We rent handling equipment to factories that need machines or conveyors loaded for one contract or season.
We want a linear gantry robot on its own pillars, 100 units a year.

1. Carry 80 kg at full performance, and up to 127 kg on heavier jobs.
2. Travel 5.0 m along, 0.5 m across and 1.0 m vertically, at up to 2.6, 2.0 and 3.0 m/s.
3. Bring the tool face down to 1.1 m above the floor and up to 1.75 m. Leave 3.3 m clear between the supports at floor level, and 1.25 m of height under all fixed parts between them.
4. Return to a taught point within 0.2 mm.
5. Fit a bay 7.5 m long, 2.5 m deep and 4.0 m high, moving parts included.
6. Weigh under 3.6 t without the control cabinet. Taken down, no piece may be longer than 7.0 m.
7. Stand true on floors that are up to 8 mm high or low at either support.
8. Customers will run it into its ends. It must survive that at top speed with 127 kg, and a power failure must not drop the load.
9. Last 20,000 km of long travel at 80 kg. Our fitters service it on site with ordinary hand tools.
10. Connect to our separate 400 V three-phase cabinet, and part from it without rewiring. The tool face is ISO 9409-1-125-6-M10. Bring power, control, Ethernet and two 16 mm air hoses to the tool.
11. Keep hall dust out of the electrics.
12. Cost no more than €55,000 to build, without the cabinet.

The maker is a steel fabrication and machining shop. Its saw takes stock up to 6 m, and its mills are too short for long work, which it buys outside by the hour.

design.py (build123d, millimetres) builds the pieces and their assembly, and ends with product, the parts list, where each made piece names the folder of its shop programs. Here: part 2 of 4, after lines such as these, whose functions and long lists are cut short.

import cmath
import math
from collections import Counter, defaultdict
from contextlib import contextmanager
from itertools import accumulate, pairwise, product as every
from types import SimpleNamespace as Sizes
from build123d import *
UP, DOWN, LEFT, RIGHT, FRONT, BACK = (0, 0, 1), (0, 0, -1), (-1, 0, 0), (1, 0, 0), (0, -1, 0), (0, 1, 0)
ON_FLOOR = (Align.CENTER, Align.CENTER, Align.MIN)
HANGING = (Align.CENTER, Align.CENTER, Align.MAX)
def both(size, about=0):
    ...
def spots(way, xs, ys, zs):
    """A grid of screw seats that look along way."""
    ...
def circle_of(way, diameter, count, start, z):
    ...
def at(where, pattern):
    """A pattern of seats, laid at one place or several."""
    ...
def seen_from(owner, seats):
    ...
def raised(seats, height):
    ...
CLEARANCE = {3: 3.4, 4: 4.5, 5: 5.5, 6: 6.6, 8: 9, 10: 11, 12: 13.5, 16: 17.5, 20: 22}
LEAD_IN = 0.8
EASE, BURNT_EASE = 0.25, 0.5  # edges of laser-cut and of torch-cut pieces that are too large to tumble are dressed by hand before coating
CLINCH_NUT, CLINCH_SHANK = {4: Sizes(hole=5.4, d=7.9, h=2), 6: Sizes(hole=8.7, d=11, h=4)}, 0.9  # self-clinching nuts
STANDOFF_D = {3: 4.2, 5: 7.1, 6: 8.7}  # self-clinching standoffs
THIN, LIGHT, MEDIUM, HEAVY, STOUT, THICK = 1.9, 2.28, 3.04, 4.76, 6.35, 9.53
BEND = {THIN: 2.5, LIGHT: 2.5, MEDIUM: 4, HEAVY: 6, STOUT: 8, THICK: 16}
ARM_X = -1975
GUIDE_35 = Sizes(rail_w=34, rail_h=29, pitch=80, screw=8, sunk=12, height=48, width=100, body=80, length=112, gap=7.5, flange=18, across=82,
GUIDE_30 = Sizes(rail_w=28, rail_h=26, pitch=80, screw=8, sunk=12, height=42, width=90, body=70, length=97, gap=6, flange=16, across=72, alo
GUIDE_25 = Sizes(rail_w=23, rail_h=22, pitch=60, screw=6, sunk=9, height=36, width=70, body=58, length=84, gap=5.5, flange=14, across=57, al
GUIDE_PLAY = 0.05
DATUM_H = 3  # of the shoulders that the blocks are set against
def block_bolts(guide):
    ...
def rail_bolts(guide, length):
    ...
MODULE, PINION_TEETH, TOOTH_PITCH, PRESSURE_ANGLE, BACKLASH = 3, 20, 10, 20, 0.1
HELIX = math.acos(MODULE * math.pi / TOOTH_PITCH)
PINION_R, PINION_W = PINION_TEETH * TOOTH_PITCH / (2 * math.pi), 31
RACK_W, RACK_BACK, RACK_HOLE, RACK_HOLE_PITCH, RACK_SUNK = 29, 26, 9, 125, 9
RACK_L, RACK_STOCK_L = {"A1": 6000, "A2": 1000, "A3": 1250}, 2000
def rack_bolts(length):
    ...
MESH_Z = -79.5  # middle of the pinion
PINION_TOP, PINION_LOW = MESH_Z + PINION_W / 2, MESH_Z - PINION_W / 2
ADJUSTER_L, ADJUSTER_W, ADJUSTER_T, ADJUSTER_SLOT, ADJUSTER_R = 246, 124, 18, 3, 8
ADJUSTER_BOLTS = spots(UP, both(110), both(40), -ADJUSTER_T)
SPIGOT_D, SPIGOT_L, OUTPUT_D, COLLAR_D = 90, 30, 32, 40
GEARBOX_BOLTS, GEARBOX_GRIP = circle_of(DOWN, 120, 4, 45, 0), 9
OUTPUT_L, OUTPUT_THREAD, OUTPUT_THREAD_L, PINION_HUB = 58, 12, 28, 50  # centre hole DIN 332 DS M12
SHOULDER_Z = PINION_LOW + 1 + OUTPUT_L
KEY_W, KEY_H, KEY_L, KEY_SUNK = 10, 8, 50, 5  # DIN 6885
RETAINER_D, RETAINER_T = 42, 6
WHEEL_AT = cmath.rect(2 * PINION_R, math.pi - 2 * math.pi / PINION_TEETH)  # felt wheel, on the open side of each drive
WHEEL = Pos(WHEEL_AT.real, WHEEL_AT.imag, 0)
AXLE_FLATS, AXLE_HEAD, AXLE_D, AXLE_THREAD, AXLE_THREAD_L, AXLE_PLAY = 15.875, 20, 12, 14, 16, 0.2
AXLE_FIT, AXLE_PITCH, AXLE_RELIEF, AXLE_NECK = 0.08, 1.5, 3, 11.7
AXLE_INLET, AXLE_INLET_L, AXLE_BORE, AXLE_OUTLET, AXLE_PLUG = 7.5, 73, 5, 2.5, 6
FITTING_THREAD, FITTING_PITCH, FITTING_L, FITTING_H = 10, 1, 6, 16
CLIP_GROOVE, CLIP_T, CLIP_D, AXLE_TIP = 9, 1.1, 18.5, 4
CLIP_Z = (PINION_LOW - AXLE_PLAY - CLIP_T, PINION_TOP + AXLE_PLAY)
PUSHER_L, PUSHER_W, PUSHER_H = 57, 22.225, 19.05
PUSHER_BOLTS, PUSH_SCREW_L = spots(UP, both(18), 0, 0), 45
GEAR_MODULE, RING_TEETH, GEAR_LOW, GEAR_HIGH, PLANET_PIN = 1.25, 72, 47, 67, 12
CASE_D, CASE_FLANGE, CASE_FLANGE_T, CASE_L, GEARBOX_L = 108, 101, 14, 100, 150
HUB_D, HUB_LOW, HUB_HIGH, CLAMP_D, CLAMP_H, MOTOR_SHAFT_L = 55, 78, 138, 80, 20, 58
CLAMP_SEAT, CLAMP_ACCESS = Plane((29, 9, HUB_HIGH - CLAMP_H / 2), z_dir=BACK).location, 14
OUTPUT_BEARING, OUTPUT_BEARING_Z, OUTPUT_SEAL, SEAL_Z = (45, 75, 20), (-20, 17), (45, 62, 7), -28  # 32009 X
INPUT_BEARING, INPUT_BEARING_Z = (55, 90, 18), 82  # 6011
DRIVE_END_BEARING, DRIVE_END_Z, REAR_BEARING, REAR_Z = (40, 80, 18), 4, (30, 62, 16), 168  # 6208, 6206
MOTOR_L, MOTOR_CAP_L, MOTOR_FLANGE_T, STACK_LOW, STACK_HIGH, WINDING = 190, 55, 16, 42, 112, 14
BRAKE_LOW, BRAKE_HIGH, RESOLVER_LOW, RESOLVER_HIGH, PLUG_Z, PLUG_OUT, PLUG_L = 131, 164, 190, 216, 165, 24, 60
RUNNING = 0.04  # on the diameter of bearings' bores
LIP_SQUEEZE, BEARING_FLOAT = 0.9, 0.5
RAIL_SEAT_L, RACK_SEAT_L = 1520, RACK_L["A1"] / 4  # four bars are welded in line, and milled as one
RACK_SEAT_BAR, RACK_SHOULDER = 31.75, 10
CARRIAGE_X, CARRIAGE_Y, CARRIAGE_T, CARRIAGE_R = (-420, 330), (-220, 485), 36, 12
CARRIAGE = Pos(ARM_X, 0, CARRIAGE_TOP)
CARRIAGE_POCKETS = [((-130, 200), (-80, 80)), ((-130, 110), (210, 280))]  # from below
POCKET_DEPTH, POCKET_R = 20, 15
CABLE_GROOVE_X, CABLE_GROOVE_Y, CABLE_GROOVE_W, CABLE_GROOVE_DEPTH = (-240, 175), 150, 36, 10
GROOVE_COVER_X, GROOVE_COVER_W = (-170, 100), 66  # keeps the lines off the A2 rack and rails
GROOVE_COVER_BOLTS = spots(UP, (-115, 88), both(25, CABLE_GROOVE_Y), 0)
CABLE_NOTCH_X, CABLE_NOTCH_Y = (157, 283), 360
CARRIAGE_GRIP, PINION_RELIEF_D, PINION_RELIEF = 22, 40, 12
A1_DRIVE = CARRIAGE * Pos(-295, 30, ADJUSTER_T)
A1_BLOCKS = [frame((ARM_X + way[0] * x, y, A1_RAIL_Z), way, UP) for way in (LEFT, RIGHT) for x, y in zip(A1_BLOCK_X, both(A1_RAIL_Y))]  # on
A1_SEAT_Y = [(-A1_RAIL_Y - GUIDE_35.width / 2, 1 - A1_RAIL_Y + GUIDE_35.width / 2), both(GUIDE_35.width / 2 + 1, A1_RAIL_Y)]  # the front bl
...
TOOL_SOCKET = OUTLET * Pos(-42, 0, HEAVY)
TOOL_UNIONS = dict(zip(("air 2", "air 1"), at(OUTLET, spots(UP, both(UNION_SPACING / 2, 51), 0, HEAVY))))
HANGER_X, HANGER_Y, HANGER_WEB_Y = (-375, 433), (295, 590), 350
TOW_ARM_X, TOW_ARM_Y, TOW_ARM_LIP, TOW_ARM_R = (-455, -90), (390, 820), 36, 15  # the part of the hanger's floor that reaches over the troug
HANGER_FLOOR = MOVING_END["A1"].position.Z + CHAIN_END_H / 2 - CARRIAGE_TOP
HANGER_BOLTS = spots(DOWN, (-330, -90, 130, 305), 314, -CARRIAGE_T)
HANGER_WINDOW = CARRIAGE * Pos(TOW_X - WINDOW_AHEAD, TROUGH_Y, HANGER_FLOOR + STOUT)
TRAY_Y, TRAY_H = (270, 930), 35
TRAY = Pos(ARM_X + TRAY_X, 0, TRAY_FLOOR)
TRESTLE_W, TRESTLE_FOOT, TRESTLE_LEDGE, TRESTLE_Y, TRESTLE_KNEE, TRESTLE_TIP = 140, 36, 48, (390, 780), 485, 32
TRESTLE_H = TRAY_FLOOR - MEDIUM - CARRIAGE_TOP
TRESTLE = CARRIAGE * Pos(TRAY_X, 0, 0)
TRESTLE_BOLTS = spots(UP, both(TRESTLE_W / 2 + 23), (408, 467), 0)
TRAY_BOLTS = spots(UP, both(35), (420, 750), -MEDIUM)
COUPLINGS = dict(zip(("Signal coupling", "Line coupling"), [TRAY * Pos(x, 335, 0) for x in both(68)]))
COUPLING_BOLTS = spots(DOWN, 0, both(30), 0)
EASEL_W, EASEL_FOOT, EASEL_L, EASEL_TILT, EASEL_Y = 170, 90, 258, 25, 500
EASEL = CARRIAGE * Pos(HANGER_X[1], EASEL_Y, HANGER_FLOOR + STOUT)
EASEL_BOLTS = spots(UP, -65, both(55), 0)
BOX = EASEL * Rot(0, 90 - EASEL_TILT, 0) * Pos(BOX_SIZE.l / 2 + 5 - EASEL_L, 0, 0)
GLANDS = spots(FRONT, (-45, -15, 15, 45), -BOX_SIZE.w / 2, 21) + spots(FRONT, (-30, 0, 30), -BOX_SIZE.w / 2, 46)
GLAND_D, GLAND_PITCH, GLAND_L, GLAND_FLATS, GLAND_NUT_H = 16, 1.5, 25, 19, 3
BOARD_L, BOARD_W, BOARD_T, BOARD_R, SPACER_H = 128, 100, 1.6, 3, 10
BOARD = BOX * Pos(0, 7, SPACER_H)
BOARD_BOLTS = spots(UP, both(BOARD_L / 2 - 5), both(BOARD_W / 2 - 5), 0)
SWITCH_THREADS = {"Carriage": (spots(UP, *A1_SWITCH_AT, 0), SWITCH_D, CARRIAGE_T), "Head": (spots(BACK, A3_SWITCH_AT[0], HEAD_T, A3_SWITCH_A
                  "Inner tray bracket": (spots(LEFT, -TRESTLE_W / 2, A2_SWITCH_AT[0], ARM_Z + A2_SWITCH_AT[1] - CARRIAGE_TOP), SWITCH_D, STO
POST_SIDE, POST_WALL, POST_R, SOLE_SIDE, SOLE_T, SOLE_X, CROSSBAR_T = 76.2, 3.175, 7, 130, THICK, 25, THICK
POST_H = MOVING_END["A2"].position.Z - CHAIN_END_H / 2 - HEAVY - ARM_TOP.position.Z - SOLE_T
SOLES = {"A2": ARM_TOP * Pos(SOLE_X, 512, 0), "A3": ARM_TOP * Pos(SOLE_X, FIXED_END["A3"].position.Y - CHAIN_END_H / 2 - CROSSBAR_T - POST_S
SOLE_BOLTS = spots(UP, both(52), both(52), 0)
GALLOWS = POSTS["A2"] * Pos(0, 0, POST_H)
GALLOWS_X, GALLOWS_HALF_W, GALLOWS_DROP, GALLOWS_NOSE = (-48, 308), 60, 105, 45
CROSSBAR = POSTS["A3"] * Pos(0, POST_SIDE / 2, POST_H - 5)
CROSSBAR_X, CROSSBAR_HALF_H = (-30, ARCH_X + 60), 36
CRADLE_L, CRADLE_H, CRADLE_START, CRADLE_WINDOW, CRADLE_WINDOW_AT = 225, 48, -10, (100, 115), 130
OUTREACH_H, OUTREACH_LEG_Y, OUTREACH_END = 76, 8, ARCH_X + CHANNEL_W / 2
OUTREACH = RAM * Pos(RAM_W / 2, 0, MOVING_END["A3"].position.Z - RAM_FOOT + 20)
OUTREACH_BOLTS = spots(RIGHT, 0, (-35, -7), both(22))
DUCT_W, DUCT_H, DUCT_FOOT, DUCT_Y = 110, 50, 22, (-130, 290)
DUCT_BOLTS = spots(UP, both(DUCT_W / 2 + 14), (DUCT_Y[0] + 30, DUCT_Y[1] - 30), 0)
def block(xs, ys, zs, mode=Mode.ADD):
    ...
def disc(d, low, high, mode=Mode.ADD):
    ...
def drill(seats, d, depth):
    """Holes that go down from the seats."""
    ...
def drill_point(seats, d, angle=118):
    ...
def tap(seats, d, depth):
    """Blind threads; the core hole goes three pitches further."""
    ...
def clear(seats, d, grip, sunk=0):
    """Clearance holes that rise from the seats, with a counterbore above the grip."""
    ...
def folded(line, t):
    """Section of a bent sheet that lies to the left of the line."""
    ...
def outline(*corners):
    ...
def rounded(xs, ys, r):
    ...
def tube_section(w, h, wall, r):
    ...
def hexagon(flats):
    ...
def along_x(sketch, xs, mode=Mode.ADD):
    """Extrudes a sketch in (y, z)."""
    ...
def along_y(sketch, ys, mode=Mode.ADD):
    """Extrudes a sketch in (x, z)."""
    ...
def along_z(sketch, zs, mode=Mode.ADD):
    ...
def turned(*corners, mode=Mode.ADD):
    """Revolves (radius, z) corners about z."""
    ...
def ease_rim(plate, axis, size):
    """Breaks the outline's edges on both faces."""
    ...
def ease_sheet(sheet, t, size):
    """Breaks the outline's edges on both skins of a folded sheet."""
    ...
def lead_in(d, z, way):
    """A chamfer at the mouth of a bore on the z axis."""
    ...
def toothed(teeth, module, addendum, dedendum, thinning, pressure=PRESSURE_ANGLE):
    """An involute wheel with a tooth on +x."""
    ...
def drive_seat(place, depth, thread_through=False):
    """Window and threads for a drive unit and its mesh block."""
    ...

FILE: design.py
def make_rack_seat():
    back, low = -RACK_BACK - RACK_SHOULDER, -RACK_W / 2 - RACK_SEAT_H
    with BuildPart() as seat:
        block((0, RACK_SEAT_L), (back, back + RACK_SEAT_BAR), (low, low + RACK_SEAT_BAR))
        block((0, RACK_SEAT_L), (-RACK_BACK, 0), both(RACK_W / 2), Mode.SUBTRACT)
        drill(rack_bolts(RACK_SEAT_L), 8, RACK_SEAT_H)
    return seat.part


def make_cam():
    with BuildPart() as cam:
        Box(CAM_L, CAM_W, CAM_H, align=ON_FLOOR)
        clear(CAM_BOLTS, 6, CAM_GRIP, CAM_H - CAM_GRIP)
    return cam.part


def make_trough_bracket(ease=EASE):
    t, edge, web = STOUT, STOUT + BEND[STOUT], -OUTRIGGER_FLANGE + 15
    with BuildPart() as bracket:
        along_x(outline((edge, -OUTRIGGER_DROP), (OUTRIGGER_KNEE, -OUTRIGGER_DROP), (OUTRIGGER_L, -OUTRIGGER_TIP), (OUTRIGGER_L, -edge), (OUTRIGGER_KNEE, -edge),
                        (OUTRIGGER_KNEE, -edge - t), (OUTRIGGER_KNEE - 2 * t, -edge - t), (OUTRIGGER_KNEE - 2 * t, 0), (edge + 20, OUTRIGGER_RISE), (edge, OUTRIGGER_RISE)), (web, web + t))
        along_y(folded([(web + OUTRIGGER_FLANGE, 0), (web, 0), (web, -edge - 1)], t), (OUTRIGGER_KNEE, OUTRIGGER_L))
        along_z(folded([(web, edge + 1), (web, 0), (web + OUTRIGGER_FLANGE, 0)], t), (-OUTRIGGER_DROP, OUTRIGGER_RISE))
        clear(OUTRIGGER_BOLTS, 10, t)
        drill(CLAWS, 6, t)
        ease_sheet(bracket, t, ease)
    return bracket.part


def channel(inside, height, t):
    """Section of an upright channel whose floor's top is at 0."""
    return folded([(inside / 2, height), (inside / 2, 0), (-inside / 2, 0), (-inside / 2, height)], t)


def line_window(margin=0):
    return rounded(both(WINDOW_L / 2 + margin), both(WINDOW_W / 2 + margin), WINDOW_R + margin)


def make_trough(feed=False, ease=EASE):
    w = CHANNEL_W / 2
    with BuildPart() as trough:
        along_x(folded([(w + TROUGH_LIP, TROUGH_H), (w, TROUGH_H), (w, 0), (-w, 0), (-w, TROUGH_H), (-w - TROUGH_LIP, TROUGH_H)], MEDIUM), (0, TROUGH_L))
        ease_sheet(trough, MEDIUM, ease)
        with BuildSketch(Plane.XZ):
            with Locations(*[(s.position.X, s.position.Z) for s in seen_from(TROUGHS[feed], at(GLIDERS[::2], GLIDER_BOLTS)) if 0 < s.position.X < TROUGH_L]):
                SlotCenterToCenter(GLIDER_GROWTH, CLEARANCE[6])
        extrude(amount=CHANNEL_W, both=True, mode=Mode.SUBTRACT)
        drill([TROUGH_EARTH], CLINCH_NUT[6].hole, MEDIUM)
        with BuildSketch(Plane.XY.offset(TROUGH_H)):
            with Locations(*every([bracket.position.X - TROUGH_START for bracket in OUTRIGGERS[:2]], both(w + TROUGH_LIP))):
                RectangleRounded(CLAW_ACCESS, 2 * CLAW_ACCESS, 4)
        extrude(amount=-MEDIUM, mode=Mode.SUBTRACT)
        if feed:
            extrude(TROUGHS[1].inverse() * FEED_WINDOW * line_window(), -MEDIUM, mode=Mode.SUBTRACT)
            clear(seen_from(TROUGHS[1], at(FIXED_END["A1"], chain_bolts(DOWN))), 6, MEDIUM)
    return trough.part


def make_feed_trough(ease=EASE):
    """The middle length: it takes the chain's fixed end and lets the lines in."""
    return make_trough(True, ease)


def make_trough_rib():
    with BuildPart() as rib:
        block((0, TROUGH_L), both(RIB / 2), (0, RIB))
    return rib.part


def claw_section():
    """It stands on its heel, and its nose lies on the rib."""
    face, nose = CHANNEL_W / 2 + MEDIUM + RIB + 0.5 - CLAW_Y, MEDIUM + RIB_Z[0] + RIB
    return outline((CLAW_HEEL, 0), (CLAW_HEEL, CLAW_H), (-CLAW_NOSE, CLAW_H), (-CLAW_NOSE, nose), (face, nose), (face, 1), (CLAW_HEEL / 2, 1), (CLAW_HEEL / 2, 0))


def make_trough_clamp():
    with BuildPart() as clamp:
        along_x(claw_section(), both(CLAW_L / 2))
        clear([Location()], 6, CLAW_H)
    return clamp.part


def make_glide_bar():
    with BuildPart() as bar:
        block(both((GLIDER_L - GLIDER_GROWTH) / 2), (-GLIDER_W, 0), both(GLIDER_H / 2))
        chamfer(bar.edges().filter_by(Axis.Y).group_by(Axis.Z)[-1], GLIDER_RAMP)
        drill(GLIDER_BOLTS, 6, GLIDER_W)
    return bar.part


def make_interface_plate():
    with BuildPart() as plate:
        along_y(rounded(both(PANEL_W / 2), (0, PANEL_Z[1] - PANEL_Z[0]), 10), (0, PANEL_T))
        ease_rim(plate, Axis.Y, EASE)
        clear(PANEL_BOLTS, 10, PANEL_T)
        clear(seen_from(PANEL, at(CABINET, corner_bolts(CABINET_SIZE, DOWN))), 6, PANEL_T)
        drill(seen_from(PANEL, at(CLEAT, CLEAT_BOLTS) + raised([EARTH_INSIDE], -BOX_T) + [EARTH_OUTSIDE, PANEL_EARTH]), 6, PANEL_T)
    return plate.part


def folded_box(size):
    """Back and long walls, each with a rim turned inward."""
    out, top = size.w / 2, rim_level(size)
    along_x(folded([(size.rim - out, top), (-out, top), (-out, 0), (out, 0), (out, top), (out - size.rim, top)], BOX_T), both(size.l / 2 - BOX_T))
    drill(corner_bolts(size, DOWN), CLINCH_NUT[6].hole, BOX_T)
    drill(corner_bolts(size, UP), STANDOFF_D[size.screw], LID_RISE)


def box_end(size):
    """The wall at +x; its rim closes the gap between the long ones."""
    out, top, zone, half = size.l / 2, rim_level(size), BOX_T + BEND[BOX_T], size.w / 2 - size.rim - BOX_GAP
    along_x(rounded(both(size.w / 2), (0, top), zone), (out - BOX_T, out))
    block((0, out), both(half + BOX_RELIEF), (top - zone - BOX_RELIEF, top), Mode.SUBTRACT)
    along_y(folded([(out, top / 2), (out, top), (out - BOX_END_RIM, top)], BOX_T), both(half))


def socket_hole(own, name):
    extrude(own * SOCKETS[name] * socket_cutout(SOCKET_SIZES[name]), -BOX_T, mode=Mode.SUBTRACT)


def socket_cutout(size):
    return rounded(both(size.cutout / 2), both(SOCKET_CUTOUT_W / 2), 5)


def entry_cutout():
    return rounded(both(ENTRY_CUTOUT[0] / 2), both(ENTRY_CUTOUT[1] / 2), 5)


def make_interface_box():
    own = CABINET.inverse()
    with BuildPart() as box:
        folded_box(CABINET_SIZE)
        socket_hole(own, "motors")
        socket_hole(own, "tool")
        extrude(own * ENTRY * entry_cutout(), -BOX_T, mode=Mode.SUBTRACT)
        drill(at(own, WALL_BOLTS), CLINCH_NUT[4].hole, BOX_T)
        drill([own * EARTH_INSIDE], CLEARANCE[6], BOX_T)
    return box.part


def make_data_wall():
    own = (CABINET * BOX_ENDS[0]).inverse()
    with BuildPart() as wall:
        box_end(CABINET_SIZE)
        socket_hole(own, "data")
        drill(at(own, SOCKET_BOLTS["data"]), CLINCH_NUT[4].hole, BOX_T)
    return wall.part


def make_air_wall():
    with BuildPart() as wall:
        box_end(CABINET_SIZE)
        drill(seen_from(CABINET, list(UNIONS.values())), UNION_D + 0.5, BOX_T)
    return wall.part


def box_lid(size):
    with BuildPart() as lid:
        along_z(rounded(both(size.l / 2), both(size.w / 2), LID_R), (0, MEDIUM))
        clear(raised(corner_bolts(size, UP), -size.h), size.screw, MEDIUM)
    return lid.part


def make_interface_lid():
    return box_lid(CABINET_SIZE)


# ======== Carriage ========


def cable_notch():
    return rounded(CABLE_NOTCH_X, (CABLE_NOTCH_Y, CARRIAGE_Y[1] + 2 * POCKET_R), POCKET_R)


def block_seats():
    """The A2 blocks are set outward against the sides of these."""
    return [rounded(A2_SEAT_X, ys, 10) for ys in A2_SEAT_Y]


def buffer_recesses():
    return [rounded(both(BUMPER_RECESS_W / 2), both(BUMPER_RECESS, y), BUMPER_RECESS_R) for y in CARRIAGE_Y]


def make_carriage():
    own = CARRIAGE.inverse()
    with BuildPart() as plate:
        along_z(rounded(CARRIAGE_X, CARRIAGE_Y, CARRIAGE_R), (-CARRIAGE_T, 0))
        for notch in (cable_notch(), *buffer_recesses()):
            along_z(notch, (-CARRIAGE_T, 0), Mode.SUBTRACT)
        along_z(rounded(CABLE_GROOVE_X, both(CABLE_GROOVE_W / 2, CABLE_GROOVE_Y), 12), (-CABLE_GROOVE_DEPTH, 0), Mode.SUBTRACT)
        for xs, ys in CARRIAGE_POCKETS:
            along_z(rounded(xs, ys, POCKET_R), (-CARRIAGE_T, POCKET_DEPTH - CARRIAGE_T), Mode.SUBTRACT)
        along_z(rounded(both(PINION_RELIEF_D / 2, A2_DRIVE.position.X - ARM_X), both(PINION_RELIEF_D / 2, A2_DRIVE.position.Y), POCKET_R), (-PINION_RELIEF, 0), Mode.SUBTRACT)
        drive_seat(own * A1_DRIVE, CARRIAGE_T)
        for ys in A1_SEAT_Y:
            block(CARRIAGE_X, ys, (-CARRIAGE_T, DATUM_H - CARRIAGE_T), Mode.SUBTRACT)
        for seat in block_seats():
            along_z(seat, (-DATUM_H, 0), Mode.SUBTRACT)
        clear(at(own, at(A1_BLOCKS, block_bolts(GUIDE_35)) + at(A2_BLOCKS, block_bolts(GUIDE_30))), 10, CARRIAGE_GRIP, CARRIAGE_T - DATUM_H - CARRIAGE_GRIP)
        tap(at(own * A2_DRIVE, STAND_BOLTS), 10, 24)
        tap(at(own * TRESTLE, TRESTLE_BOLTS) + HANGER_BOLTS, 8, 21)
        tap(at(own * OILERS["carriage"], OILER_BOLTS) + at(own * DIVIDERS["carriage"], DIVIDER_BOLTS), 6, 16)
        tap(GROOVE_COVER_BOLTS, 5, 11)
        tap(at(own, at(A2_BUMPERS, BUMPER_BOLTS)), 6, 16)
        tap(at(own, at(DOGS, DOG_BOLTS)), 8, 15)
        drill(*SWITCH_THREADS["Carriage"])
    return plate.part


def make_stop_dog():
    """Reaches down between the rack and the rear rail, to the end buffer."""
    with BuildPart() as dog:
        block((0, DOG_T), both(DOG_W / 2), (-DOG_H, 0))
        clear(DOG_BOLTS, 8, DOG_T)
    return dog.part


def make_buffer_plate():
    """Carries an A2 buffer."""
    with BuildPart() as plate:
        disc(BUMPER_D, 0, BUMPER_T)
        clear(BUMPER_BOLTS, 6, BUMPER_GRIP, BUMPER_T - BUMPER_GRIP)
        disc(BUFFER.stud, 0, BUMPER_T, Mode.SUBTRACT)
    return plate.part


def make_groove_cover():
    with BuildPart() as cover:
        along_z(rounded(GROOVE_COVER_X, both(GROOVE_COVER_W / 2, CABLE_GROOVE_Y), 5), (0, THIN))
        clear(GROOVE_COVER_BOLTS, 5, THIN)
    return cover.part


def make_drive_stand():
    """Lifts the A2 drive to the rack under the arm."""
    zs = (-ADJUSTER_T - STAND_H, -ADJUSTER_T)
    with BuildPart() as stand:
        along_z(rounded(both(ADJUSTER_L / 2 + 2), STAND_Y, ADJUSTER_R), zs)
        block(both(ADJUSTER_L), (STAND_Y[0], STAND_RELIEF_Y), (zs[0], zs[1] - STAND_DECK), Mode.SUBTRACT)
        drive_seat(Location(), STAND_H)
        block(STAND_GATE_X, (WHEEL_AT.imag, STAND_Y[1]), (zs[0], zs[0] + STAND_GATE_H), Mode.SUBTRACT)
        clear(STAND_BOLTS, 10, STAND_GRIP, STAND_H - STAND_GRIP)
    return stand.part


def make_adjusting_plate():
    """Carries the gearbox; it slides in its slots to set the mesh."""
    with BuildPart() as plate:
        along_z(rounded(both(ADJUSTER_L / 2), both(ADJUSTER_W / 2), ADJUSTER_R), (-ADJUSTER_T, 0))
        disc(SPIGOT_D, -ADJUSTER_T, 0, Mode.SUBTRACT)
        lead_in(SPIGOT_D, 0, 1)
        with BuildSketch():
            with Locations(*[(s.position.X, s.position.Y) for s in ADJUSTER_BOLTS]):
                SlotCenterToCenter(ADJUSTER_SLOT, CLEARANCE[10], rotation=90)
        extrude(amount=-ADJUSTER_T, mode=Mode.SUBTRACT)
        clear(GEARBOX_BOLTS, 8, GEARBOX_GRIP, ADJUSTER_T - GEARBOX_GRIP)
        drill([WHEEL], AXLE_THREAD, ADJUSTER_T)
    return plate.part


def make_mesh_block():
    with BuildPart() as pusher:
        Box(PUSHER_L, PUSHER_W, PUSHER_H, align=ON_FLOOR)
        clear(PUSHER_BOLTS, 8, PUSHER_H)
        drill(spots(BACK, 0, PUSHER_W / 2, PUSHER_H / 2), 8, PUSHER_W)
    return pusher.part


def make_pinion_washer():
    with BuildPart() as washer:
        turned((CLEARANCE[OUTPUT_THREAD] / 2, 0), (CLEARANCE[OUTPUT_THREAD] / 2, RETAINER_T), (RETAINER_D / 2 - 1, RETAINER_T), (RETAINER_D / 2, RETAINER_T - 1), (RETAINER_D / 2, 0))
    return washer.part


def make_wheel_axle():
    """Hollow: oil comes down its bore and out through the cross hole into the felt.
    With both clips off it unscrews upward and frees the wheel, and the drive stays in mesh."""
    tip, r, thread = PINION_LOW - AXLE_PLAY - AXLE_TIP, (AXLE_D - AXLE_FIT) / 2, AXLE_THREAD / 2
    with BuildPart() as axle:
        along_z(hexagon(AXLE_FLATS), (0, AXLE_HEAD))
        turned((0, 0), (0, tip), (r - 0.5, tip), (r, tip + 0.5), (r, -AXLE_THREAD_L), (thread, thread - r - AXLE_THREAD_L), (thread, -AXLE_RELIEF), (AXLE_NECK / 2, -AXLE_RELIEF), (AXLE_NECK / 2, 0))
        for z in CLIP_Z:
            turned((CLIP_GROOVE / 2, z - 0.05), (r, z - 0.05), (r, z + CLIP_T), (CLIP_GROOVE / 2, z + CLIP_T), mode=Mode.SUBTRACT)
        disc(AXLE_BORE, tip, AXLE_HEAD, Mode.SUBTRACT)
        for d, depth in ((AXLE_INLET, AXLE_INLET_L), (FITTING_THREAD - FITTING_PITCH, FITTING_L + 5), (FITTING_THREAD, FITTING_L + 2)):
            disc(d, AXLE_HEAD - depth, AXLE_HEAD, Mode.SUBTRACT)
        drill_point([Pos(0, 0, AXLE_HEAD - AXLE_INLET_L)], AXLE_INLET, 140)
        disc(AXLE_PLUG, tip, tip + AXLE_PLUG + 2, Mode.SUBTRACT)
        drill(spots(RIGHT, AXLE_D / 2, 0, MESH_Z), AXLE_OUTLET, AXLE_D / 2)
    return axle.part


def make_chain_hanger(ease=EASE):
    """Its floor carries the lines and the resolver box, and reaches over the trough to tow the A1 chain."""
    t, top, left = STOUT, -CARRIAGE_T, TOW_ARM_X[0]
    with BuildPart() as hanger:
        along_x(folded([(HANGER_Y[0], top - t), (HANGER_WEB_Y - t, top - t), (HANGER_WEB_Y - t, HANGER_FLOOR), (HANGER_Y[1], HANGER_FLOOR)], t), HANGER_X)
        along_y(folded([(left, HANGER_FLOOR + TOW_ARM_LIP), (left, HANGER_FLOOR), (TOW_ARM_X[1], HANGER_FLOOR)], t), TOW_ARM_Y)
        fillet([e for e in hanger.edges().filter_by(Axis.Z) if abs(e.center().X - TOW_ARM_X[1]) < 0.1], TOW_ARM_R)
        extrude(CARRIAGE.inverse() * HANGER_WINDOW * line_window(), -t, mode=Mode.SUBTRACT)
        clear(HANGER_BOLTS, 8, t)
        clear(seen_from(CARRIAGE, at(MOVING_END["A1"], chain_bolts(DOWN))), 6, t)
        drill(seen_from(CARRIAGE, at(EASEL, EASEL_BOLTS)), 6, t)
        ease_sheet(hanger, t, ease)
    return hanger.part


def make_outer_tray_bracket(ease=EASE):
    t, w, front = STOUT, TRESTLE_W / 2, TRESTLE_Y[0]
    with BuildPart() as bracket:
        along_y(folded([(w + TRESTLE_FOOT, t), (w, t), (w, TRESTLE_H), (w - TRESTLE_LEDGE, TRESTLE_H)], t), TRESTLE_Y)
        along_x(outline((front, 0), (TRESTLE_KNEE, 0), (TRESTLE_KNEE, TRESTLE_H / 2), (TRESTLE_Y[1], TRESTLE_H - TRESTLE_TIP), (TRESTLE_Y[1], TRESTLE_H), (front, TRESTLE_H)), both(w + TRESTLE_FOOT), Mode.INTERSECT)
        clear(TRESTLE_BOLTS, 8, t)
        drill(seen_from(TRESTLE, at(TRAY, TRAY_BOLTS)), 6, t)
        ease_sheet(bracket, t, ease)
    return bracket.part


def make_inner_tray_bracket(ease=EASE):
    """The outer one's mirror image; it also carries the A2 reference switch."""
    outer = mirror(make_outer_tray_bracket(ease), Plane.YZ)
    with BuildPart() as bracket:
        add(outer)
        drill(*SWITCH_THREADS["Inner tray bracket"])
    return bracket.part


def make_chain_tray(ease=EASE):
    with BuildPart() as tray:
        along_y(channel(CHANNEL_W, TRAY_H, MEDIUM), TRAY_Y)
        clear(TRAY_BOLTS + seen_from(TRAY, at(FIXED_END["A2"], chain_bolts(DOWN)) + at(list(COUPLINGS.values()), COUPLING_BOLTS)), 6, MEDIUM)
        ease_sheet(tray, MEDIUM, ease)
    return tray.part

def make_box_bracket():
    lean = cmath.rect(EASEL_L, math.radians(90 + EASEL_TILT))
    with BuildPart() as bracket:
        along_y(folded([(-EASEL_FOOT, 0), (0, 0), (lean.real, lean.imag)], HEAVY), both(EASEL_W / 2))
        clear(EASEL_BOLTS, 6, HEAVY)
        clear(seen_from(EASEL, at(BOX, corner_bolts(BOX_SIZE, DOWN))), 6, HEAVY)
    return bracket.part


def make_bracket_cheek():
    """Props the box bracket from inside; its corner is cut back from the bend."""
    lean = cmath.rect(1, math.radians(90 + EASEL_TILT))
    corner = complex(-HEAVY / math.tan(math.radians(90 - EASEL_TILT) / 2), HEAVY)
    corners = (corner - 14, corner + 14 * lean, corner + (EASEL_L - 15) * lean, corner + (EASEL_L - 15 + 10j) * lean, complex(-EASEL_FOOT, HEAVY))
    with BuildPart() as cheek:
        along_y(outline(*[(p.real, p.imag) for p in corners]), (0, MEDIUM))
    return cheek.part


def make_resolver_box():
    with BuildPart() as box:
        folded_box(BOX_SIZE)
        drill(seen_from(BOX, at(BOARD, BOARD_BOLTS)), STANDOFF_D[3], SPACER_H)
        drill(GLANDS, GLAND_D + 0.3, BOX_T)
    return box.part


def make_box_wall():
    with BuildPart() as wall:
        box_end(BOX_SIZE)
    return wall.part


def make_box_lid():
    return box_lid(BOX_SIZE)


def make_resolver_board():
    with BuildPart() as board:
        along_z(rounded(both(BOARD_L / 2), both(BOARD_W / 2), BOARD_R), (0, BOARD_T))
        drill(raised(BOARD_BOLTS, BOARD_T), 3.2, BOARD_T)
    return board.part


# ======== Cross arm and head ========


def make_arm_tube():
    with BuildPart() as tube:
        along_y(tube_section(ARM_SIDE, ARM_SIDE, ARM_WALL, ARM_R), ARM_Y)
        drill(seen_from(ARM, at(list(SOLES.values()), SOLE_BOLTS)), 6, ARM_WALL)
        drill(seen_from(ARM, at(ARM_TOP, DUCT_BOLTS) + at(CAMS["A2"], CAM_BOLTS)), 6, ARM_WALL)
    return tube.part


def make_wide_arm_seat():
    """Seats the master rail and the rack against the two sides of one land."""
    rail_side, rack_back = -A2_RAIL_X - GUIDE_30.rail_w / 2, A2_RACK.position.X - ARM_X + RACK_BACK
    with BuildPart() as seat:
        block(WIDE_SEAT_X, (0, A2_RAIL_L), (0, ARM_SEAT_H))
        block((rack_back, rail_side), (0, A2_RAIL_L), (ARM_SEAT_H - ARM_SEAT_BAR, 0))
        drill(seen_from(ARM_SEATS, at(A2_RAILS[0], rail_bolts(GUIDE_30, A2_RAIL_L)) + at(A2_RACK, rack_bolts(RACK_L["A2"]))), 8, ARM_SEAT_H)
    return seat.part


def make_narrow_arm_seat():
    with BuildPart() as seat:
        block(both(NARROW_SEAT_W / 2, A2_RAIL_X), (0, A2_RAIL_L), (0, ARM_SEAT_H))
        drill(seen_from(ARM_SEATS, at(A2_RAILS[1], rail_bolts(GUIDE_30, A2_RAIL_L))), 8, ARM_SEAT_H)
    return seat.part


def make_arm_flange():
    with BuildPart() as flange:
        along_y(rounded(both(FLANGE_SIDE / 2), both(FLANGE_SIDE / 2), 12), (0, FLANGE_T))
        drill(raised(HEAD_BOLTS, HEAD_T), 12, FLANGE_T)
        drill(raised(HEAD_DOWELS, HEAD_T), DOWEL_D - DOWEL_PRESS, FLANGE_T)
    return flange.part


def make_arm_cap():
    """Its tongue strikes the rear A2 buffer."""
    half = ARM_SIDE / 2 - 2
    side = [(STRIKER_W / 2, STRIKER_LOW), (half, -half - ARM_SEAT_H), (half, half)]
    with BuildPart() as cap:
        along_y(outline(*side, *[(-x, z) for x, z in side[::-1]]), (0, ARM_CAP_T))
        fillet(cap.edges().filter_by(Axis.Y), ARM_R - 2)
        ease_rim(cap, Axis.Y, BURNT_EASE)
        drill(spots(BACK, 0, ARM_CAP_T, 0), HAND_HOLE, ARM_CAP_T)
        tap(ARM_COVER_BOLTS, 5, 11)
    return cap.part


def make_arm_cover():
    with BuildPart() as cover:
        along_y(rounded(both(ARM_COVER_SIDE / 2), both(ARM_COVER_SIDE / 2), 8), (ARM_CAP_T, ARM_CAP_T + THIN))
        clear(ARM_COVER_BOLTS, 5, THIN)
    return cover.part


def buffer_grooves(margin=0):
    return [rounded(both(LUG_W / 2 + margin), zs, HEAD_R) for zs in ((HEAD_Z[0] - 15, LUG_Z[0]), (LUG_Z[1], HEAD_Z[1] + 15))]


def make_head():
    """The spine carries the four A3 blocks, set outward against its shoulders; the wing, set forward, carries the A3 drive."""
    own = HEAD.inverse()
    with BuildPart() as head:
        with BuildSketch(Plane.XZ.offset(-HEAD_T)) as face:
            add(rounded(both(HEAD_HALF_W), HEAD_Z, HEAD_R))
            add(rounded((0, WING_END), WING_Z, 4))
            fillet([v for v in face.vertices() if abs(v.X - HEAD_HALF_W) < 0.1 and abs(abs(v.Y - A3_PINION_Z) - WING_HALF_H) < 0.1], HEAD_R)
        extrude(amount=HEAD_T + WING_T)
        block((-WING_END, HEAD_HALF_W + HEAD_R), (-WING_T, -DATUM_H), HEAD_Z, Mode.SUBTRACT)
        block(A3_SEAT_X, (-DATUM_H, 0), HEAD_Z, Mode.SUBTRACT)
        block(both(LUG_W / 2), (-WING_T, 0), LUG_Z)
        for groove in buffer_grooves():
            along_y(groove, (0, BUFFER_GROOVE), Mode.SUBTRACT)
        block((WING_ROOT, WING_END), (0, HEAD_T), HEAD_Z, Mode.SUBTRACT)
        drive_seat(own * A3_DRIVE, WING_T, thread_through=True)
        clear(at(own, at(A3_BLOCKS, block_bolts(GUIDE_25))), 8, HEAD_T - 11, 11)
        clear(HEAD_BOLTS, 12, HEAD_GRIP, HEAD_T - HEAD_GRIP)
        drill(raised(HEAD_DOWELS, HEAD_T), DOWEL_D, HEAD_T)
        drill(*SWITCH_THREADS["Head"])
        tap(at(own * OILERS["arm"], OILER_BOLTS), 6, 16)
        tap(at(own * DIVIDERS["arm"], DIVIDER_BOLTS), 6, 13)
        tap(HOOD_BOLTS, 5, 11)
    return head.part


def make_drive_hood():
    t, r, front = THIN, BEND[THIN], HOOD_Y + THIN
    with BuildPart() as hood:
        along_x(folded([(0, WING_Z[0]), (front, WING_Z[0]), (front, WING_Z[1]), (0, WING_Z[1])], t), (HOOD_X, WING_END - r))
        along_z(folded([(WING_END, 0), (WING_END, front), (WING_END - 20, front)], t), (WING_Z[0] + r, WING_Z[1] - r))
        clear(HOOD_BOLTS, 5, t)
    return hood.part


def make_post_sole():
    with BuildPart() as sole:
        along_z(rounded(both(SOLE_SIDE / 2), both(SOLE_SIDE / 2), 8), (0, SOLE_T))
        clear(SOLE_BOLTS, 6, SOLE_T)
        disc(14, 0, SOLE_T, Mode.SUBTRACT)
    return sole.part


def make_chain_post():
    with BuildPart() as post:
        along_z(tube_section(POST_SIDE, POST_SIDE, POST_WALL, POST_R), (0, POST_H))
    return post.part


def make_chain_arm(ease=EASE):
    """Reaches from the post to the moving end of the A2 chain; the lines are tied to its apron."""
    t, w = HEAVY, GALLOWS_HALF_W
    with BuildPart() as arm:
        along_x(folded([(-w + t, -GALLOWS_DROP), (-w + t, 0), (w, 0)], t), GALLOWS_X)
        along_y(outline((GALLOWS_X[0], -GALLOWS_NOSE / 2), (GALLOWS_X[0], -GALLOWS_DROP), (GALLOWS_X[0] + 150, -GALLOWS_DROP)), (-w, -w + t), Mode.SUBTRACT)
        along_y(rounded((125, 285), (-75, -45), 10), (-w, -w + t), Mode.SUBTRACT)
        clear(seen_from(GALLOWS, at(MOVING_END["A2"], chain_bolts(UP))), 6, t)
        ease_sheet(arm, t, ease)
    return arm.part


def make_crossbar():
    """Reaches from the post to the fixed end of the A3 chain."""
    with BuildPart() as bar:
        along_y(rounded(CROSSBAR_X, both(CROSSBAR_HALF_H), 6), (0, CROSSBAR_T))
        ease_rim(bar, Axis.Y, EASE)
        clear(seen_from(CROSSBAR, at(FIXED_END["A3"], chain_bolts(UP))), 6, CROSSBAR_T)
    return bar.part


def make_chain_cradle():
    """Backs the first links of the A3 chain; its floor lies on the chain end's outer face."""
    with BuildPart() as cradle:
        along_x(channel(CHANNEL_W, CRADLE_H, MEDIUM), (CRADLE_START, CRADLE_START + CRADLE_L))
        along_z(rounded(both(CRADLE_WINDOW[0] / 2, CRADLE_WINDOW_AT), both(CRADLE_WINDOW[1] / 2), 8), (-MEDIUM, 0), Mode.SUBTRACT)
        clear(raised(chain_bolts(DOWN), -CHAIN_END_H / 2), 6, MEDIUM)
    return cradle.part


def make_cable_duct(ease=EASE):
    t, w = THIN, DUCT_W / 2
    with BuildPart() as duct:
        along_y(folded([(w + DUCT_FOOT, t), (w, t), (w, DUCT_H), (-w, DUCT_H), (-w, t), (-w - DUCT_FOOT, t)], t), DUCT_Y)
        clear(DUCT_BOLTS, 6, t)
        ease_sheet(duct, t, ease)
    return duct.part


# ======== Ram ========


def ram_section():
    """The extruded section, with stock on the rail seats and on the fin."""
    w, d = RAM_W / 2, RAM_D / 2
    with BuildSketch() as section:
        RectangleRounded(RAM_W, RAM_D, RAM_R)
        add(rounded((w - 5, FIN_END), (FIN_Y - FIN_T, FIN_Y + FIN_STOCK), 1))
        add(rounded((-w + RAM_WALL, w - RAM_WALL), (-d + RAM_BOSS, d - RAM_BOSS), 4), mode=Mode.SUBTRACT)
        add(rounded((-w + RAM_BOSS, w - RAM_BOSS), (-d + RAM_WALL, d - RAM_PAD), 4), mode=Mode.SUBTRACT)
        for x in both(A3_RAIL_X):
            add(rounded(both(GUIDE_25.rail_w / 2 + 6, x), (d - 5, d + RAM_SEAT_STOCK), 1))
    return section.sketch


def outlet_window():
    return RAM.inverse() * OUTLET * rounded(both(OUTLET_WINDOW[0] / 2), both(OUTLET_WINDOW[1] / 2), 10)


def make_ram():
    own, rack_back = RAM.inverse(), A3_RACK.position.X - ARM_X - RACK_BACK
    with BuildPart() as ram:
        along_z(ram_section(), (0, RAM_L))
        block((-A3_RAIL_X - GUIDE_25.rail_w / 2, RAM_W / 2), (RAM_D / 2, RAM_D), (0, RAM_L), Mode.SUBTRACT)
        block(both(RAM_W / 2), (RAM_D / 2, RAM_D), (0, SHELF_Z + SHELF_GAP), Mode.SUBTRACT)
        block((rack_back, FIN_END), (FIN_Y, FIN_Y + FIN_STOCK), (0, RAM_L), Mode.SUBTRACT)
        drill(at(own, at(A3_RAILS, rail_bolts(GUIDE_25, A3_RAIL_L))), 6, RAM_PAD)
        drill(at(own * A3_RACK, rack_bolts(RACK_L["A3"])), 8, FIN_T)
        drill(at(own, at(STRIP, STRIP_BOLTS) + at(CAMS["A3"], CAM_BOLTS)), 6, FIN_T + FIN_STOCK)
        drill(at(own * SHELF, SHELF_BOLTS), 10, RAM_PAD)
        drill(at(own * OUTREACH, OUTREACH_BOLTS), 8, RAM_WALL)
        drill([own * GROMMET], GROMMET_D, GROMMET_DEPTH)
        tap(RAM_FOOT_BOLTS + raised(RAM_TOP_BOLTS, RAM_L), 10, 26)
        drill(RAM_DOWELS, DOWEL_D - DOWEL_PRESS, DOWEL_DEPTH)
        drill_point(raised(RAM_DOWELS, -DOWEL_DEPTH), DOWEL_D - DOWEL_PRESS)
        extrude(outlet_window(), -RAM_WALL, mode=Mode.SUBTRACT)
        drill(at(own * OUTLET, OUTLET_BOLTS), 5, RAM_WALL)
    return ram.part


def make_tool_flange():
    with BuildPart() as flange:
        along_z(rounded(both(RAM_W / 2), both(RAM_D / 2), RAM_R), (TOOL_STEP - TOOL_T, 0))
        disc(TOOL_ROUND, -TOOL_T, TOOL_STEP - TOOL_T)  # wider than the ram is deep, so it lies below the ram stop's leg
        disc(TOOL_PILOT, -TOOL_T, TOOL_PILOT_DEPTH - TOOL_T, Mode.SUBTRACT)
        lead_in(TOOL_PILOT, -TOOL_T, -1)
        drill(circle_of(DOWN, TOOL_CIRCLE, 6, 30, -TOOL_T), 10, TOOL_T)
        drill(TOOL_PIN_SEAT, TOOL_PIN, TOOL_T)
        clear(RAM_FOOT_BOLTS, 10, RAM_END_GRIP, TOOL_T - RAM_END_GRIP)
        hole, slot = raised(RAM_DOWELS, DOWEL_DEPTH)
        drill([hole], DOWEL_D, DOWEL_DEPTH)
        with BuildSketch(Plane.XY.offset(-DOWEL_DEPTH)):
            with Locations((slot.position.X, slot.position.Y)):
                SlotOverall(DOWEL_SLOT, DOWEL_D + DOWEL_PLAY)
        extrude(amount=DOWEL_DEPTH, mode=Mode.SUBTRACT)
    return flange.part


def make_tool_plate():
    """It comes off outward with the socket and both unions, while the tool stays on."""
    own = OUTLET.inverse()
    with BuildPart() as plate:
        along_z(rounded(both(OUTLET_L / 2), both(OUTLET_W / 2), 6), (0, HEAVY))
        extrude(own * TOOL_SOCKET * socket_cutout(SIZE_10B), -HEAVY, mode=Mode.SUBTRACT)
        drill(at(own * TOOL_SOCKET, socket_bolts(SIZE_10B)), 4, HEAVY)
        drill(at(own, list(TOOL_UNIONS.values())), UNION_D + 0.5, HEAVY)
        clear(OUTLET_BOLTS, 5, HEAVY)
    return plate.part


def make_ram_cap():
    """The buffer under its tongue lands on the head's lug, and stops the loaded ram even after a fall through the whole stroke."""
    with BuildPart() as cap:
        with BuildSketch() as plan:
            RectangleRounded(RAM_W, RAM_D, RAM_R)
            add(rounded(both(RAM_CAP_TONGUE / 2), (0, RAM_CAP_REACH), RAM_R))
            fillet([v for v in plan.vertices() if abs(abs(v.X) - RAM_CAP_TONGUE / 2) < 0.1 and abs(v.Y - RAM_D / 2) < 0.1], RAM_CAP_FILLET)
        extrude(amount=RAM_CAP_T)
        clear(RAM_TOP_BOLTS, 10, RAM_END_GRIP, RAM_CAP_T - RAM_END_GRIP)
        drill(CAP_BUFFER, LONG_BUFFER.stud, RAM_CAP_T)
    return cap.part


def make_ram_stop():
    """Carries the lower A3 buffer, and passes the columns with the A2 buffer crushed."""
    with BuildPart() as stop:
        along_x(outline((0, SHELF_FACING), (SHELF_REACH, SHELF_FACING), (SHELF_REACH, SHELF_T), (SHELF_T, SHELF_T), (SHELF_T, SHELF_LEG), (0, SHELF_LEG)), both(SHELF_W / 2))
        clear(SHELF_BOLTS, 10, SHELF_T)
        drill(SHELF_BUFFER, LONG_BUFFER.stud, SHELF_T)
    return stop.part


def make_cover_strip():
    """Bright sheet over the open ends of the threads in the fin, beside the drive hood."""
    with BuildPart() as strip:
        along_y(rounded(both(STRIP_W / 2), (0, STRIP_L), 4), (-THIN, 0))
        ease_rim(strip, Axis.Y, EASE)
        clear(STRIP_BOLTS, 6, THIN)
    return strip.part


def make_cradle_arm():
    """Carries the moving end of the A3 chain beside the ram."""
    face = MOVING_END["A3"].position.Y - CHAIN_END_H / 2 - MEDIUM - RAM_Y - THICK
    with BuildPart() as arm:
        along_z(folded([(0, OUTREACH_LEG_Y), (0, face), (OUTREACH_END - RAM_W / 2, face)], THICK), both(OUTREACH_H / 2))
        clear(OUTREACH_BOLTS, 8, THICK)
        clear(seen_from(OUTREACH, raised(at(MOVING_END["A3"], chain_bolts(DOWN)), MEDIUM)), 6, THICK)
    return arm.part


# ======== Bought: guides, racks and drives ========


def rail_section(guide, play=0):
    w, h = guide.rail_w / 2 + play, guide.rail_h
    waist = w - 0.14 * guide.rail_w
    side = [(w, -play), (w, 0.26 * h + play), (waist, 0.4 * h + play), (waist, 0.56 * h - play), (w, 0.72 * h - play), (w, h - 2), (w - 2, h + play)]
    return outline(*side, *[(-y, z) for y, z in side[::-1]])


def make_rail(guide, length, overhang=0):
    """The ends that enter the blocks are chamfered; a rail with an overhang butts square at its other end."""
    # The caps that close the counterbores are left off
    with BuildPart() as rail:
        along_x(rail_section(guide), (0, length + overhang))
        ends = rail.edges().group_by(Axis.X)
        chamfer(ends[-1] if overhang else ends[0] + ends[-1], LEAD_IN)
        clear(rail_bolts(guide, length), guide.screw, guide.rail_h - guide.sunk, guide.sunk)
    return rail.part


def make_guide_block(guide):
    """Steel body with flanges, end caps with wipers, and a grease nipple."""
    waist = guide.rail_w + 0.36 * guide.width
    # The preloaded balls are drawn as a sliding fit
    with BuildPart() as runner:
        block(both(guide.body / 2), both(guide.width / 2), (guide.height - guide.flange, guide.height))
        block(both(guide.body / 2), both(waist / 2), (guide.gap, guide.height))
        block(both(guide.length / 2 - 3), both(waist / 2 - 0.5), (guide.gap + 0.5, guide.height - 1))
        block(both(guide.length / 2), both(waist / 2 - 2), (guide.gap + 0.5, guide.height - 3))
        with Locations(*spots(RIGHT, guide.length / 2, 0, guide.height - 8)):
            Cylinder(3, 7, align=ON_FLOOR)
        along_x(rail_section(guide, GUIDE_PLAY), both(guide.length / 2), Mode.SUBTRACT)
        drill(block_bolts(guide), guide.bolt, guide.flange)
    return runner.part


TRANSVERSE = math.degrees(math.atan(math.tan(math.radians(PRESSURE_ANGLE)) / math.cos(HELIX)))


def make_rack(length):
    """Pitch line on the x axis, teeth toward +y, a gap at each multiple of the pitch."""
    slope, lean = math.tan(math.radians(TRANSVERSE)), RACK_W * math.tan(HELIX)
    half_gap = lambda y: TOOTH_PITCH / 4 + BACKLASH / 2 + y * slope
    gaps = range(-TOOTH_PITCH, length + 2 * TOOTH_PITCH, TOOTH_PITCH)
    teeth = [(x + side * half_gap(y), y) for x in gaps for side, y in ((-1, MODULE), (-1, -1.25 * MODULE), (1, -1.25 * MODULE), (1, MODULE))]
    with BuildPart() as rack:
        section = Pos(-lean / 2, 0, -RACK_W / 2) * outline(*teeth, (teeth[-1][0], -RACK_BACK), (teeth[0][0], -RACK_BACK))
        extrude(section, math.hypot(lean, RACK_W), dir=Vector(lean, 0, RACK_W).normalized())
        block((0, length), (-RACK_BACK, MODULE), both(RACK_W / 2), Mode.INTERSECT)
        for seam in range(RACK_STOCK_L, length, RACK_STOCK_L):  # the A1 rack is three matched, butted lengths, drawn as one solid
            block(both(0.3, seam), (-RACK_BACK, -2 * MODULE), both(0.5, RACK_W / 2), Mode.SUBTRACT)
        clear(rack_bolts(length), 8, RACK_W - RACK_SUNK, RACK_SUNK)
    return rack.part


def helical(hand, turn):
    twist = hand * math.degrees(PINION_W * math.tan(HELIX) / PINION_R)
    section = Pos(0, 0, PINION_LOW) * Rot(0, 0, turn - twist / 2) * toothed(PINION_TEETH, TOOTH_PITCH / math.pi, MODULE, 1.25 * MODULE, BACKLASH, TRANSVERSE)
    return Solid.extrude_linear_with_rotation(section, (0, 0, PINION_LOW), (0, 0, PINION_W), twist)


def make_pinion():
    with BuildPart() as pinion:
        add(helical(1, 0))
        disc(PINION_HUB, PINION_TOP, SHOULDER_Z)
        disc(OUTPUT_D, PINION_LOW, SHOULDER_Z, Mode.SUBTRACT)
        block((0, OUTPUT_D / 2 + KEY_H - KEY_SUNK + 0.3), both(KEY_W / 2), (PINION_LOW, SHOULDER_Z), Mode.SUBTRACT)
    return pinion.part


def make_felt_wheel():
    with BuildPart() as wheel:
        add(helical(-1, 180 / PINION_TEETH))
        disc(AXLE_D, PINION_LOW, PINION_TOP, Mode.SUBTRACT)
    return wheel.part


def key_section():
    with BuildSketch() as shape:
        with Locations((0, SHOULDER_Z - OUTPUT_L / 2)):
            SlotOverall(KEY_L, KEY_W, rotation=90)
    return shape.sketch


def make_key():
    with BuildPart() as key:
        along_x(key_section(), (OUTPUT_D / 2 - KEY_SUNK, OUTPUT_D / 2 - KEY_SUNK + KEY_H))
    return key.part


def make_bearing(bore, outside, width):
    # Both rings and the rolling parts are one solid, in which the shaft turns with play
    a, b = (bore + RUNNING) / 2, outside / 2
    p, q = a + 0.28 * (b - a), b - 0.28 * (b - a)
    with BuildPart() as bearing:
        turned((a, 0), (p, 0), (p, 1.5), (q, 1.5), (q, 0), (b, 0), (b, width), (q, width), (q, width - 1.5), (p, width - 1.5), (p, width), (a, width))
    return bearing.part


def make_shaft_seal():
    """Drawn free: the shaft spreads its lip."""
    a, b, width = OUTPUT_SEAL[0] / 2, OUTPUT_SEAL[1] / 2, OUTPUT_SEAL[2]
    with BuildPart() as seal:
        turned((a + 1, 0), (b, 0), (b, width), (b - 2, width), (b - 2, 2), (a + 3, 2), (a + 3, width - 1), (a + 0.5, width - 1), (a - LIP_SQUEEZE, width - 2), (a - LIP_SQUEEZE, width - 2.5))
    return seal.part


def planet_wheel(teeth):
    return toothed(teeth, GEAR_MODULE, 0.8 * GEAR_MODULE, 1.1 * GEAR_MODULE, BACKLASH)


def planet_places(size):
    return [Rot(0, 0, turn) * Pos((size.sun + size.planet) * GEAR_MODULE / 2, 0, 0) for turn in (0, 120, 240)]


def make_gearbox_housing():
    """The ring gear is cut in its bore."""
    outer, width = OUTPUT_BEARING[1:]
    with BuildPart() as case:
        along_z(rounded(both(CASE_FLANGE / 2), both(CASE_FLANGE / 2), 6), (0, CASE_FLANGE_T))
        turned((0, -SPIGOT_L), (SPIGOT_D / 2 - 1, -SPIGOT_L), (SPIGOT_D / 2 - 0.01, 1 - SPIGOT_L), (SPIGOT_D / 2 - 0.01, 0), (CASE_FLANGE / 2 - 2, 0),
               (CASE_FLANGE / 2 - 2, CASE_FLANGE_T + 14), (CASE_D / 2, CASE_FLANGE_T + 20), (CASE_D / 2, CASE_L), (0, CASE_L))
        disc(OUTPUT_SEAL[1], -SPIGOT_L, CASE_L, Mode.SUBTRACT)
        for z in OUTPUT_BEARING_Z:
            disc(outer, z, z + width, Mode.SUBTRACT)
        disc(84, OUTPUT_BEARING_Z[1] + width, INPUT_BEARING_Z, Mode.SUBTRACT)
        disc(INPUT_BEARING[1], INPUT_BEARING_Z, CASE_L, Mode.SUBTRACT)
        along_z(toothed(RING_TEETH, GEAR_MODULE, 1.1 * GEAR_MODULE, 0.8 * GEAR_MODULE, -BACKLASH), (GEAR_LOW - 1, GEAR_HIGH + 1), Mode.SUBTRACT)
        drill(GEARBOX_BOLTS, 8, CASE_FLANGE_T)
    return case.part


def motor_bolts(size, z):
    return circle_of(UP, size.circle, 4, 45, z)


def make_motor_adapter(size):
    with BuildPart() as adapter:
        along_z(rounded(both(size.side / 2), both(size.side / 2), 14), (CASE_L, GEARBOX_L))
        disc(CLAMP_D + 4, CASE_L, GEARBOX_L, Mode.SUBTRACT)
        disc(INPUT_BEARING[1], CASE_L, CASE_L + BEARING_FLOAT, Mode.SUBTRACT)
        disc(size.spigot, GEARBOX_L - 5, GEARBOX_L, Mode.SUBTRACT)
        drill(motor_bolts(size, GEARBOX_L), size.bolt, 28)
        drill(raised([CLAMP_SEAT], size.side), CLAMP_ACCESS, size.side)
    return adapter.part


def make_access_plug():
    # Its oversize ribs are drawn as fitted
    with BuildPart() as plug:
        disc(CLAMP_ACCESS, -7, 0)
        disc(CLAMP_ACCESS + 3, 0, 1.5)
        disc(CLAMP_ACCESS - 3, -7, -1, Mode.SUBTRACT)
    return plug.part


def make_planet_carrier(size):
    """One piece with the output shaft."""
    journal, cheek = OUTPUT_BEARING[0] / 2, OUTPUT_BEARING_Z[1] + OUTPUT_BEARING[2] + 0.05
    with BuildPart() as carrier:
        turned((0, PINION_LOW + 1), (OUTPUT_D / 2 - 1, PINION_LOW + 1), (OUTPUT_D / 2, PINION_LOW + 2), (OUTPUT_D / 2, SHOULDER_Z), (COLLAR_D / 2, SHOULDER_Z), (COLLAR_D / 2, -SPIGOT_L - 2),
               (journal, -SPIGOT_L), (journal, 0.05), (journal + 4, 0.05), (journal + 4, OUTPUT_BEARING_Z[1] - 0.05), (journal, OUTPUT_BEARING_Z[1] - 0.05), (journal, cheek),
               (journal + 4, cheek), (journal + 4, cheek + 1), (40, cheek + 1), (40, GEAR_LOW - 0.2), (0, GEAR_LOW - 0.2))
        turned((14, GEAR_HIGH + 0.2), (40, GEAR_HIGH + 0.2), (40, GEAR_HIGH + 7), (14, GEAR_HIGH + 7))
        with Locations(*planet_places(size)):
            disc(PLANET_PIN, GEAR_LOW - 1, GEAR_HIGH + 1)
        with PolarLocations(32, 3, start_angle=60):
            disc(13, GEAR_LOW - 1, GEAR_HIGH + 1)
        along_x(key_section(), (OUTPUT_D / 2 - KEY_SUNK, OUTPUT_D), Mode.SUBTRACT)
        drill(spots(DOWN, 0, 0, PINION_LOW + 1), OUTPUT_THREAD, OUTPUT_THREAD_L)
    return carrier.part


def make_planet(size):
    with BuildPart() as planet:
        along_z(planet_wheel(size.planet), (GEAR_LOW, GEAR_HIGH))
        disc(PLANET_PIN + 2 * RUNNING, GEAR_LOW, GEAR_HIGH, Mode.SUBTRACT)
    return planet.part


def make_sun_hub(size):
    """The sun wheel, on the slit hub that clamps the motor shaft."""
    seat = INPUT_BEARING_Z + INPUT_BEARING[2] + 0.05
    with BuildPart() as hub:
        along_z(Rot(0, 0, 0 if size.planet % 2 else 180 / size.sun) * planet_wheel(size.sun), (GEAR_LOW, GEAR_HIGH + 1))
        turned((0, GEAR_HIGH + 1), (12.5, GEAR_HIGH + 1), (12.5, HUB_LOW), (HUB_D / 2 + 3, HUB_LOW), (HUB_D / 2 + 3, INPUT_BEARING_Z - 0.05), (HUB_D / 2, INPUT_BEARING_Z - 0.05), (HUB_D / 2, seat),
               (HUB_D / 2 + 3, seat), (HUB_D / 2 + 3, HUB_HIGH - CLAMP_H), (CLAMP_D / 2, HUB_HIGH - CLAMP_H), (CLAMP_D / 2, HUB_HIGH), (0, HUB_HIGH))
        disc(size.shaft, GEARBOX_L - MOTOR_SHAFT_L - 2, HUB_HIGH, Mode.SUBTRACT)
        block((0, CLAMP_D), both(1), (seat + 5, HUB_HIGH), Mode.SUBTRACT)
        clear(raised([CLAMP_SEAT], -8), 6, 8, 30)
        drill(raised([CLAMP_SEAT], -10), 6, 30)
    return hub.part


def plug_mouths(size):
    """Power and resolver plugs, on the motor's -x side, looking toward the flange."""
    return spots(DOWN, -size.side / 2 - PLUG_OUT, (24, -24), PLUG_Z - PLUG_L)


def make_motor_housing(size):
    half, corner = size.side / 2, size.circle / 8 ** 0.5
    with BuildPart() as case:
        along_z(rounded(both(half), both(half), 14), (0, MOTOR_L))
        for xs, ys in every([(-half - 20, size.bolt - corner), (corner - size.bolt, half + 20)], repeat=2):
            along_z(rounded(xs, ys, size.bolt), (MOTOR_FLANGE_T, MOTOR_L), Mode.SUBTRACT)
        disc(size.spigot - 0.02, -4, 0)
        turned((0, MOTOR_L), (size.cap / 2 + 8, MOTOR_L), (size.cap / 2, MOTOR_L + 10), (size.cap / 2 - 3, MOTOR_L + MOTOR_CAP_L - 14), (size.cap / 2 - 12, MOTOR_L + MOTOR_CAP_L - 8),
               (14, MOTOR_L + MOTOR_CAP_L - 8), (14, MOTOR_L + MOTOR_CAP_L), (0, MOTOR_L + MOTOR_CAP_L))
        for mouth, d in zip(plug_mouths(size), (30, 26)):
            with Locations(mouth):
                Cylinder(d / 2, PLUG_L + 14, align=HANGING)
            block((-half - PLUG_OUT, -half + 1), both(10, mouth.position.Y), both(11, PLUG_Z))
        disc(DRIVE_END_BEARING[0] + 1, -4, DRIVE_END_Z, Mode.SUBTRACT)
        disc(DRIVE_END_BEARING[1], DRIVE_END_Z, STACK_LOW, Mode.SUBTRACT)
        disc(size.stator, STACK_LOW - WINDING - 4, BRAKE_HIGH, Mode.SUBTRACT)
        disc(REAR_BEARING[1], BRAKE_HIGH, REAR_Z + REAR_BEARING[2], Mode.SUBTRACT)
        disc(REAR_BEARING[0] + 6, REAR_Z, RESOLVER_LOW, Mode.SUBTRACT)
        disc(size.cap - 20, RESOLVER_LOW, MOTOR_L + MOTOR_CAP_L - 14, Mode.SUBTRACT)
        clear(motor_bolts(size, 0), size.bolt, MOTOR_FLANGE_T)
    return case.part

def make_motor_stator(size):
    """Laminations, with the winding heads at both ends."""
    a, b = size.rotor / 2 + 1, size.stator / 2
    with BuildPart() as stator:
        turned((a, STACK_LOW), (a + 2, STACK_LOW), (a + 4, STACK_LOW - WINDING), (b - 8, STACK_LOW - WINDING), (b - 5, STACK_LOW), (b, STACK_LOW),
               (b, STACK_HIGH), (b - 5, STACK_HIGH), (b - 8, STACK_HIGH + WINDING), (a + 4, STACK_HIGH + WINDING), (a + 2, STACK_HIGH), (a, STACK_HIGH))
    return stator.part


def make_motor_rotor(size):
    """Shaft, magnet stack, brake disc and resolver rotor."""
    front, middle = DRIVE_END_Z + DRIVE_END_BEARING[2] + 0.05, BRAKE_LOW + 8
    with BuildPart() as rotor:
        turned((0, -MOTOR_SHAFT_L), (size.shaft / 2 - 1, -MOTOR_SHAFT_L), (size.shaft / 2, 1 - MOTOR_SHAFT_L), (size.shaft / 2, -4), (DRIVE_END_BEARING[0] / 2, -4), (DRIVE_END_BEARING[0] / 2, front),
               (24, front), (24, STACK_LOW), (size.rotor / 2, STACK_LOW), (size.rotor / 2, STACK_HIGH), (18, STACK_HIGH), (18, middle), (size.brake / 2 - 10, middle), (size.brake / 2 - 10, middle + 5),
               (18, middle + 5), (18, REAR_Z - 0.05), (REAR_BEARING[0] / 2, REAR_Z - 0.05), (REAR_BEARING[0] / 2, RESOLVER_LOW + 2), (16, RESOLVER_LOW + 2), (16, RESOLVER_HIGH), (0, RESOLVER_HIGH))
    return rotor.part


def make_motor_brake(size):
    """Spring-applied; drawn released, with its plates 0.2 off the disc."""
    b, middle = size.brake / 2, BRAKE_LOW + 8
    with BuildPart() as brake:
        turned((22, BRAKE_LOW), (b, BRAKE_LOW), (b, BRAKE_HIGH), (22, BRAKE_HIGH), (22, middle + 5.2), (b - 8, middle + 5.2), (b - 8, middle - 0.2), (22, middle - 0.2))
    return brake.part


def make_resolver():
    with BuildPart() as resolver:
        turned((16.5, RESOLVER_LOW), (32, RESOLVER_LOW), (32, RESOLVER_LOW + 4), (26, RESOLVER_LOW + 4), (26, RESOLVER_HIGH), (16.5, RESOLVER_HIGH))
    return resolver.part
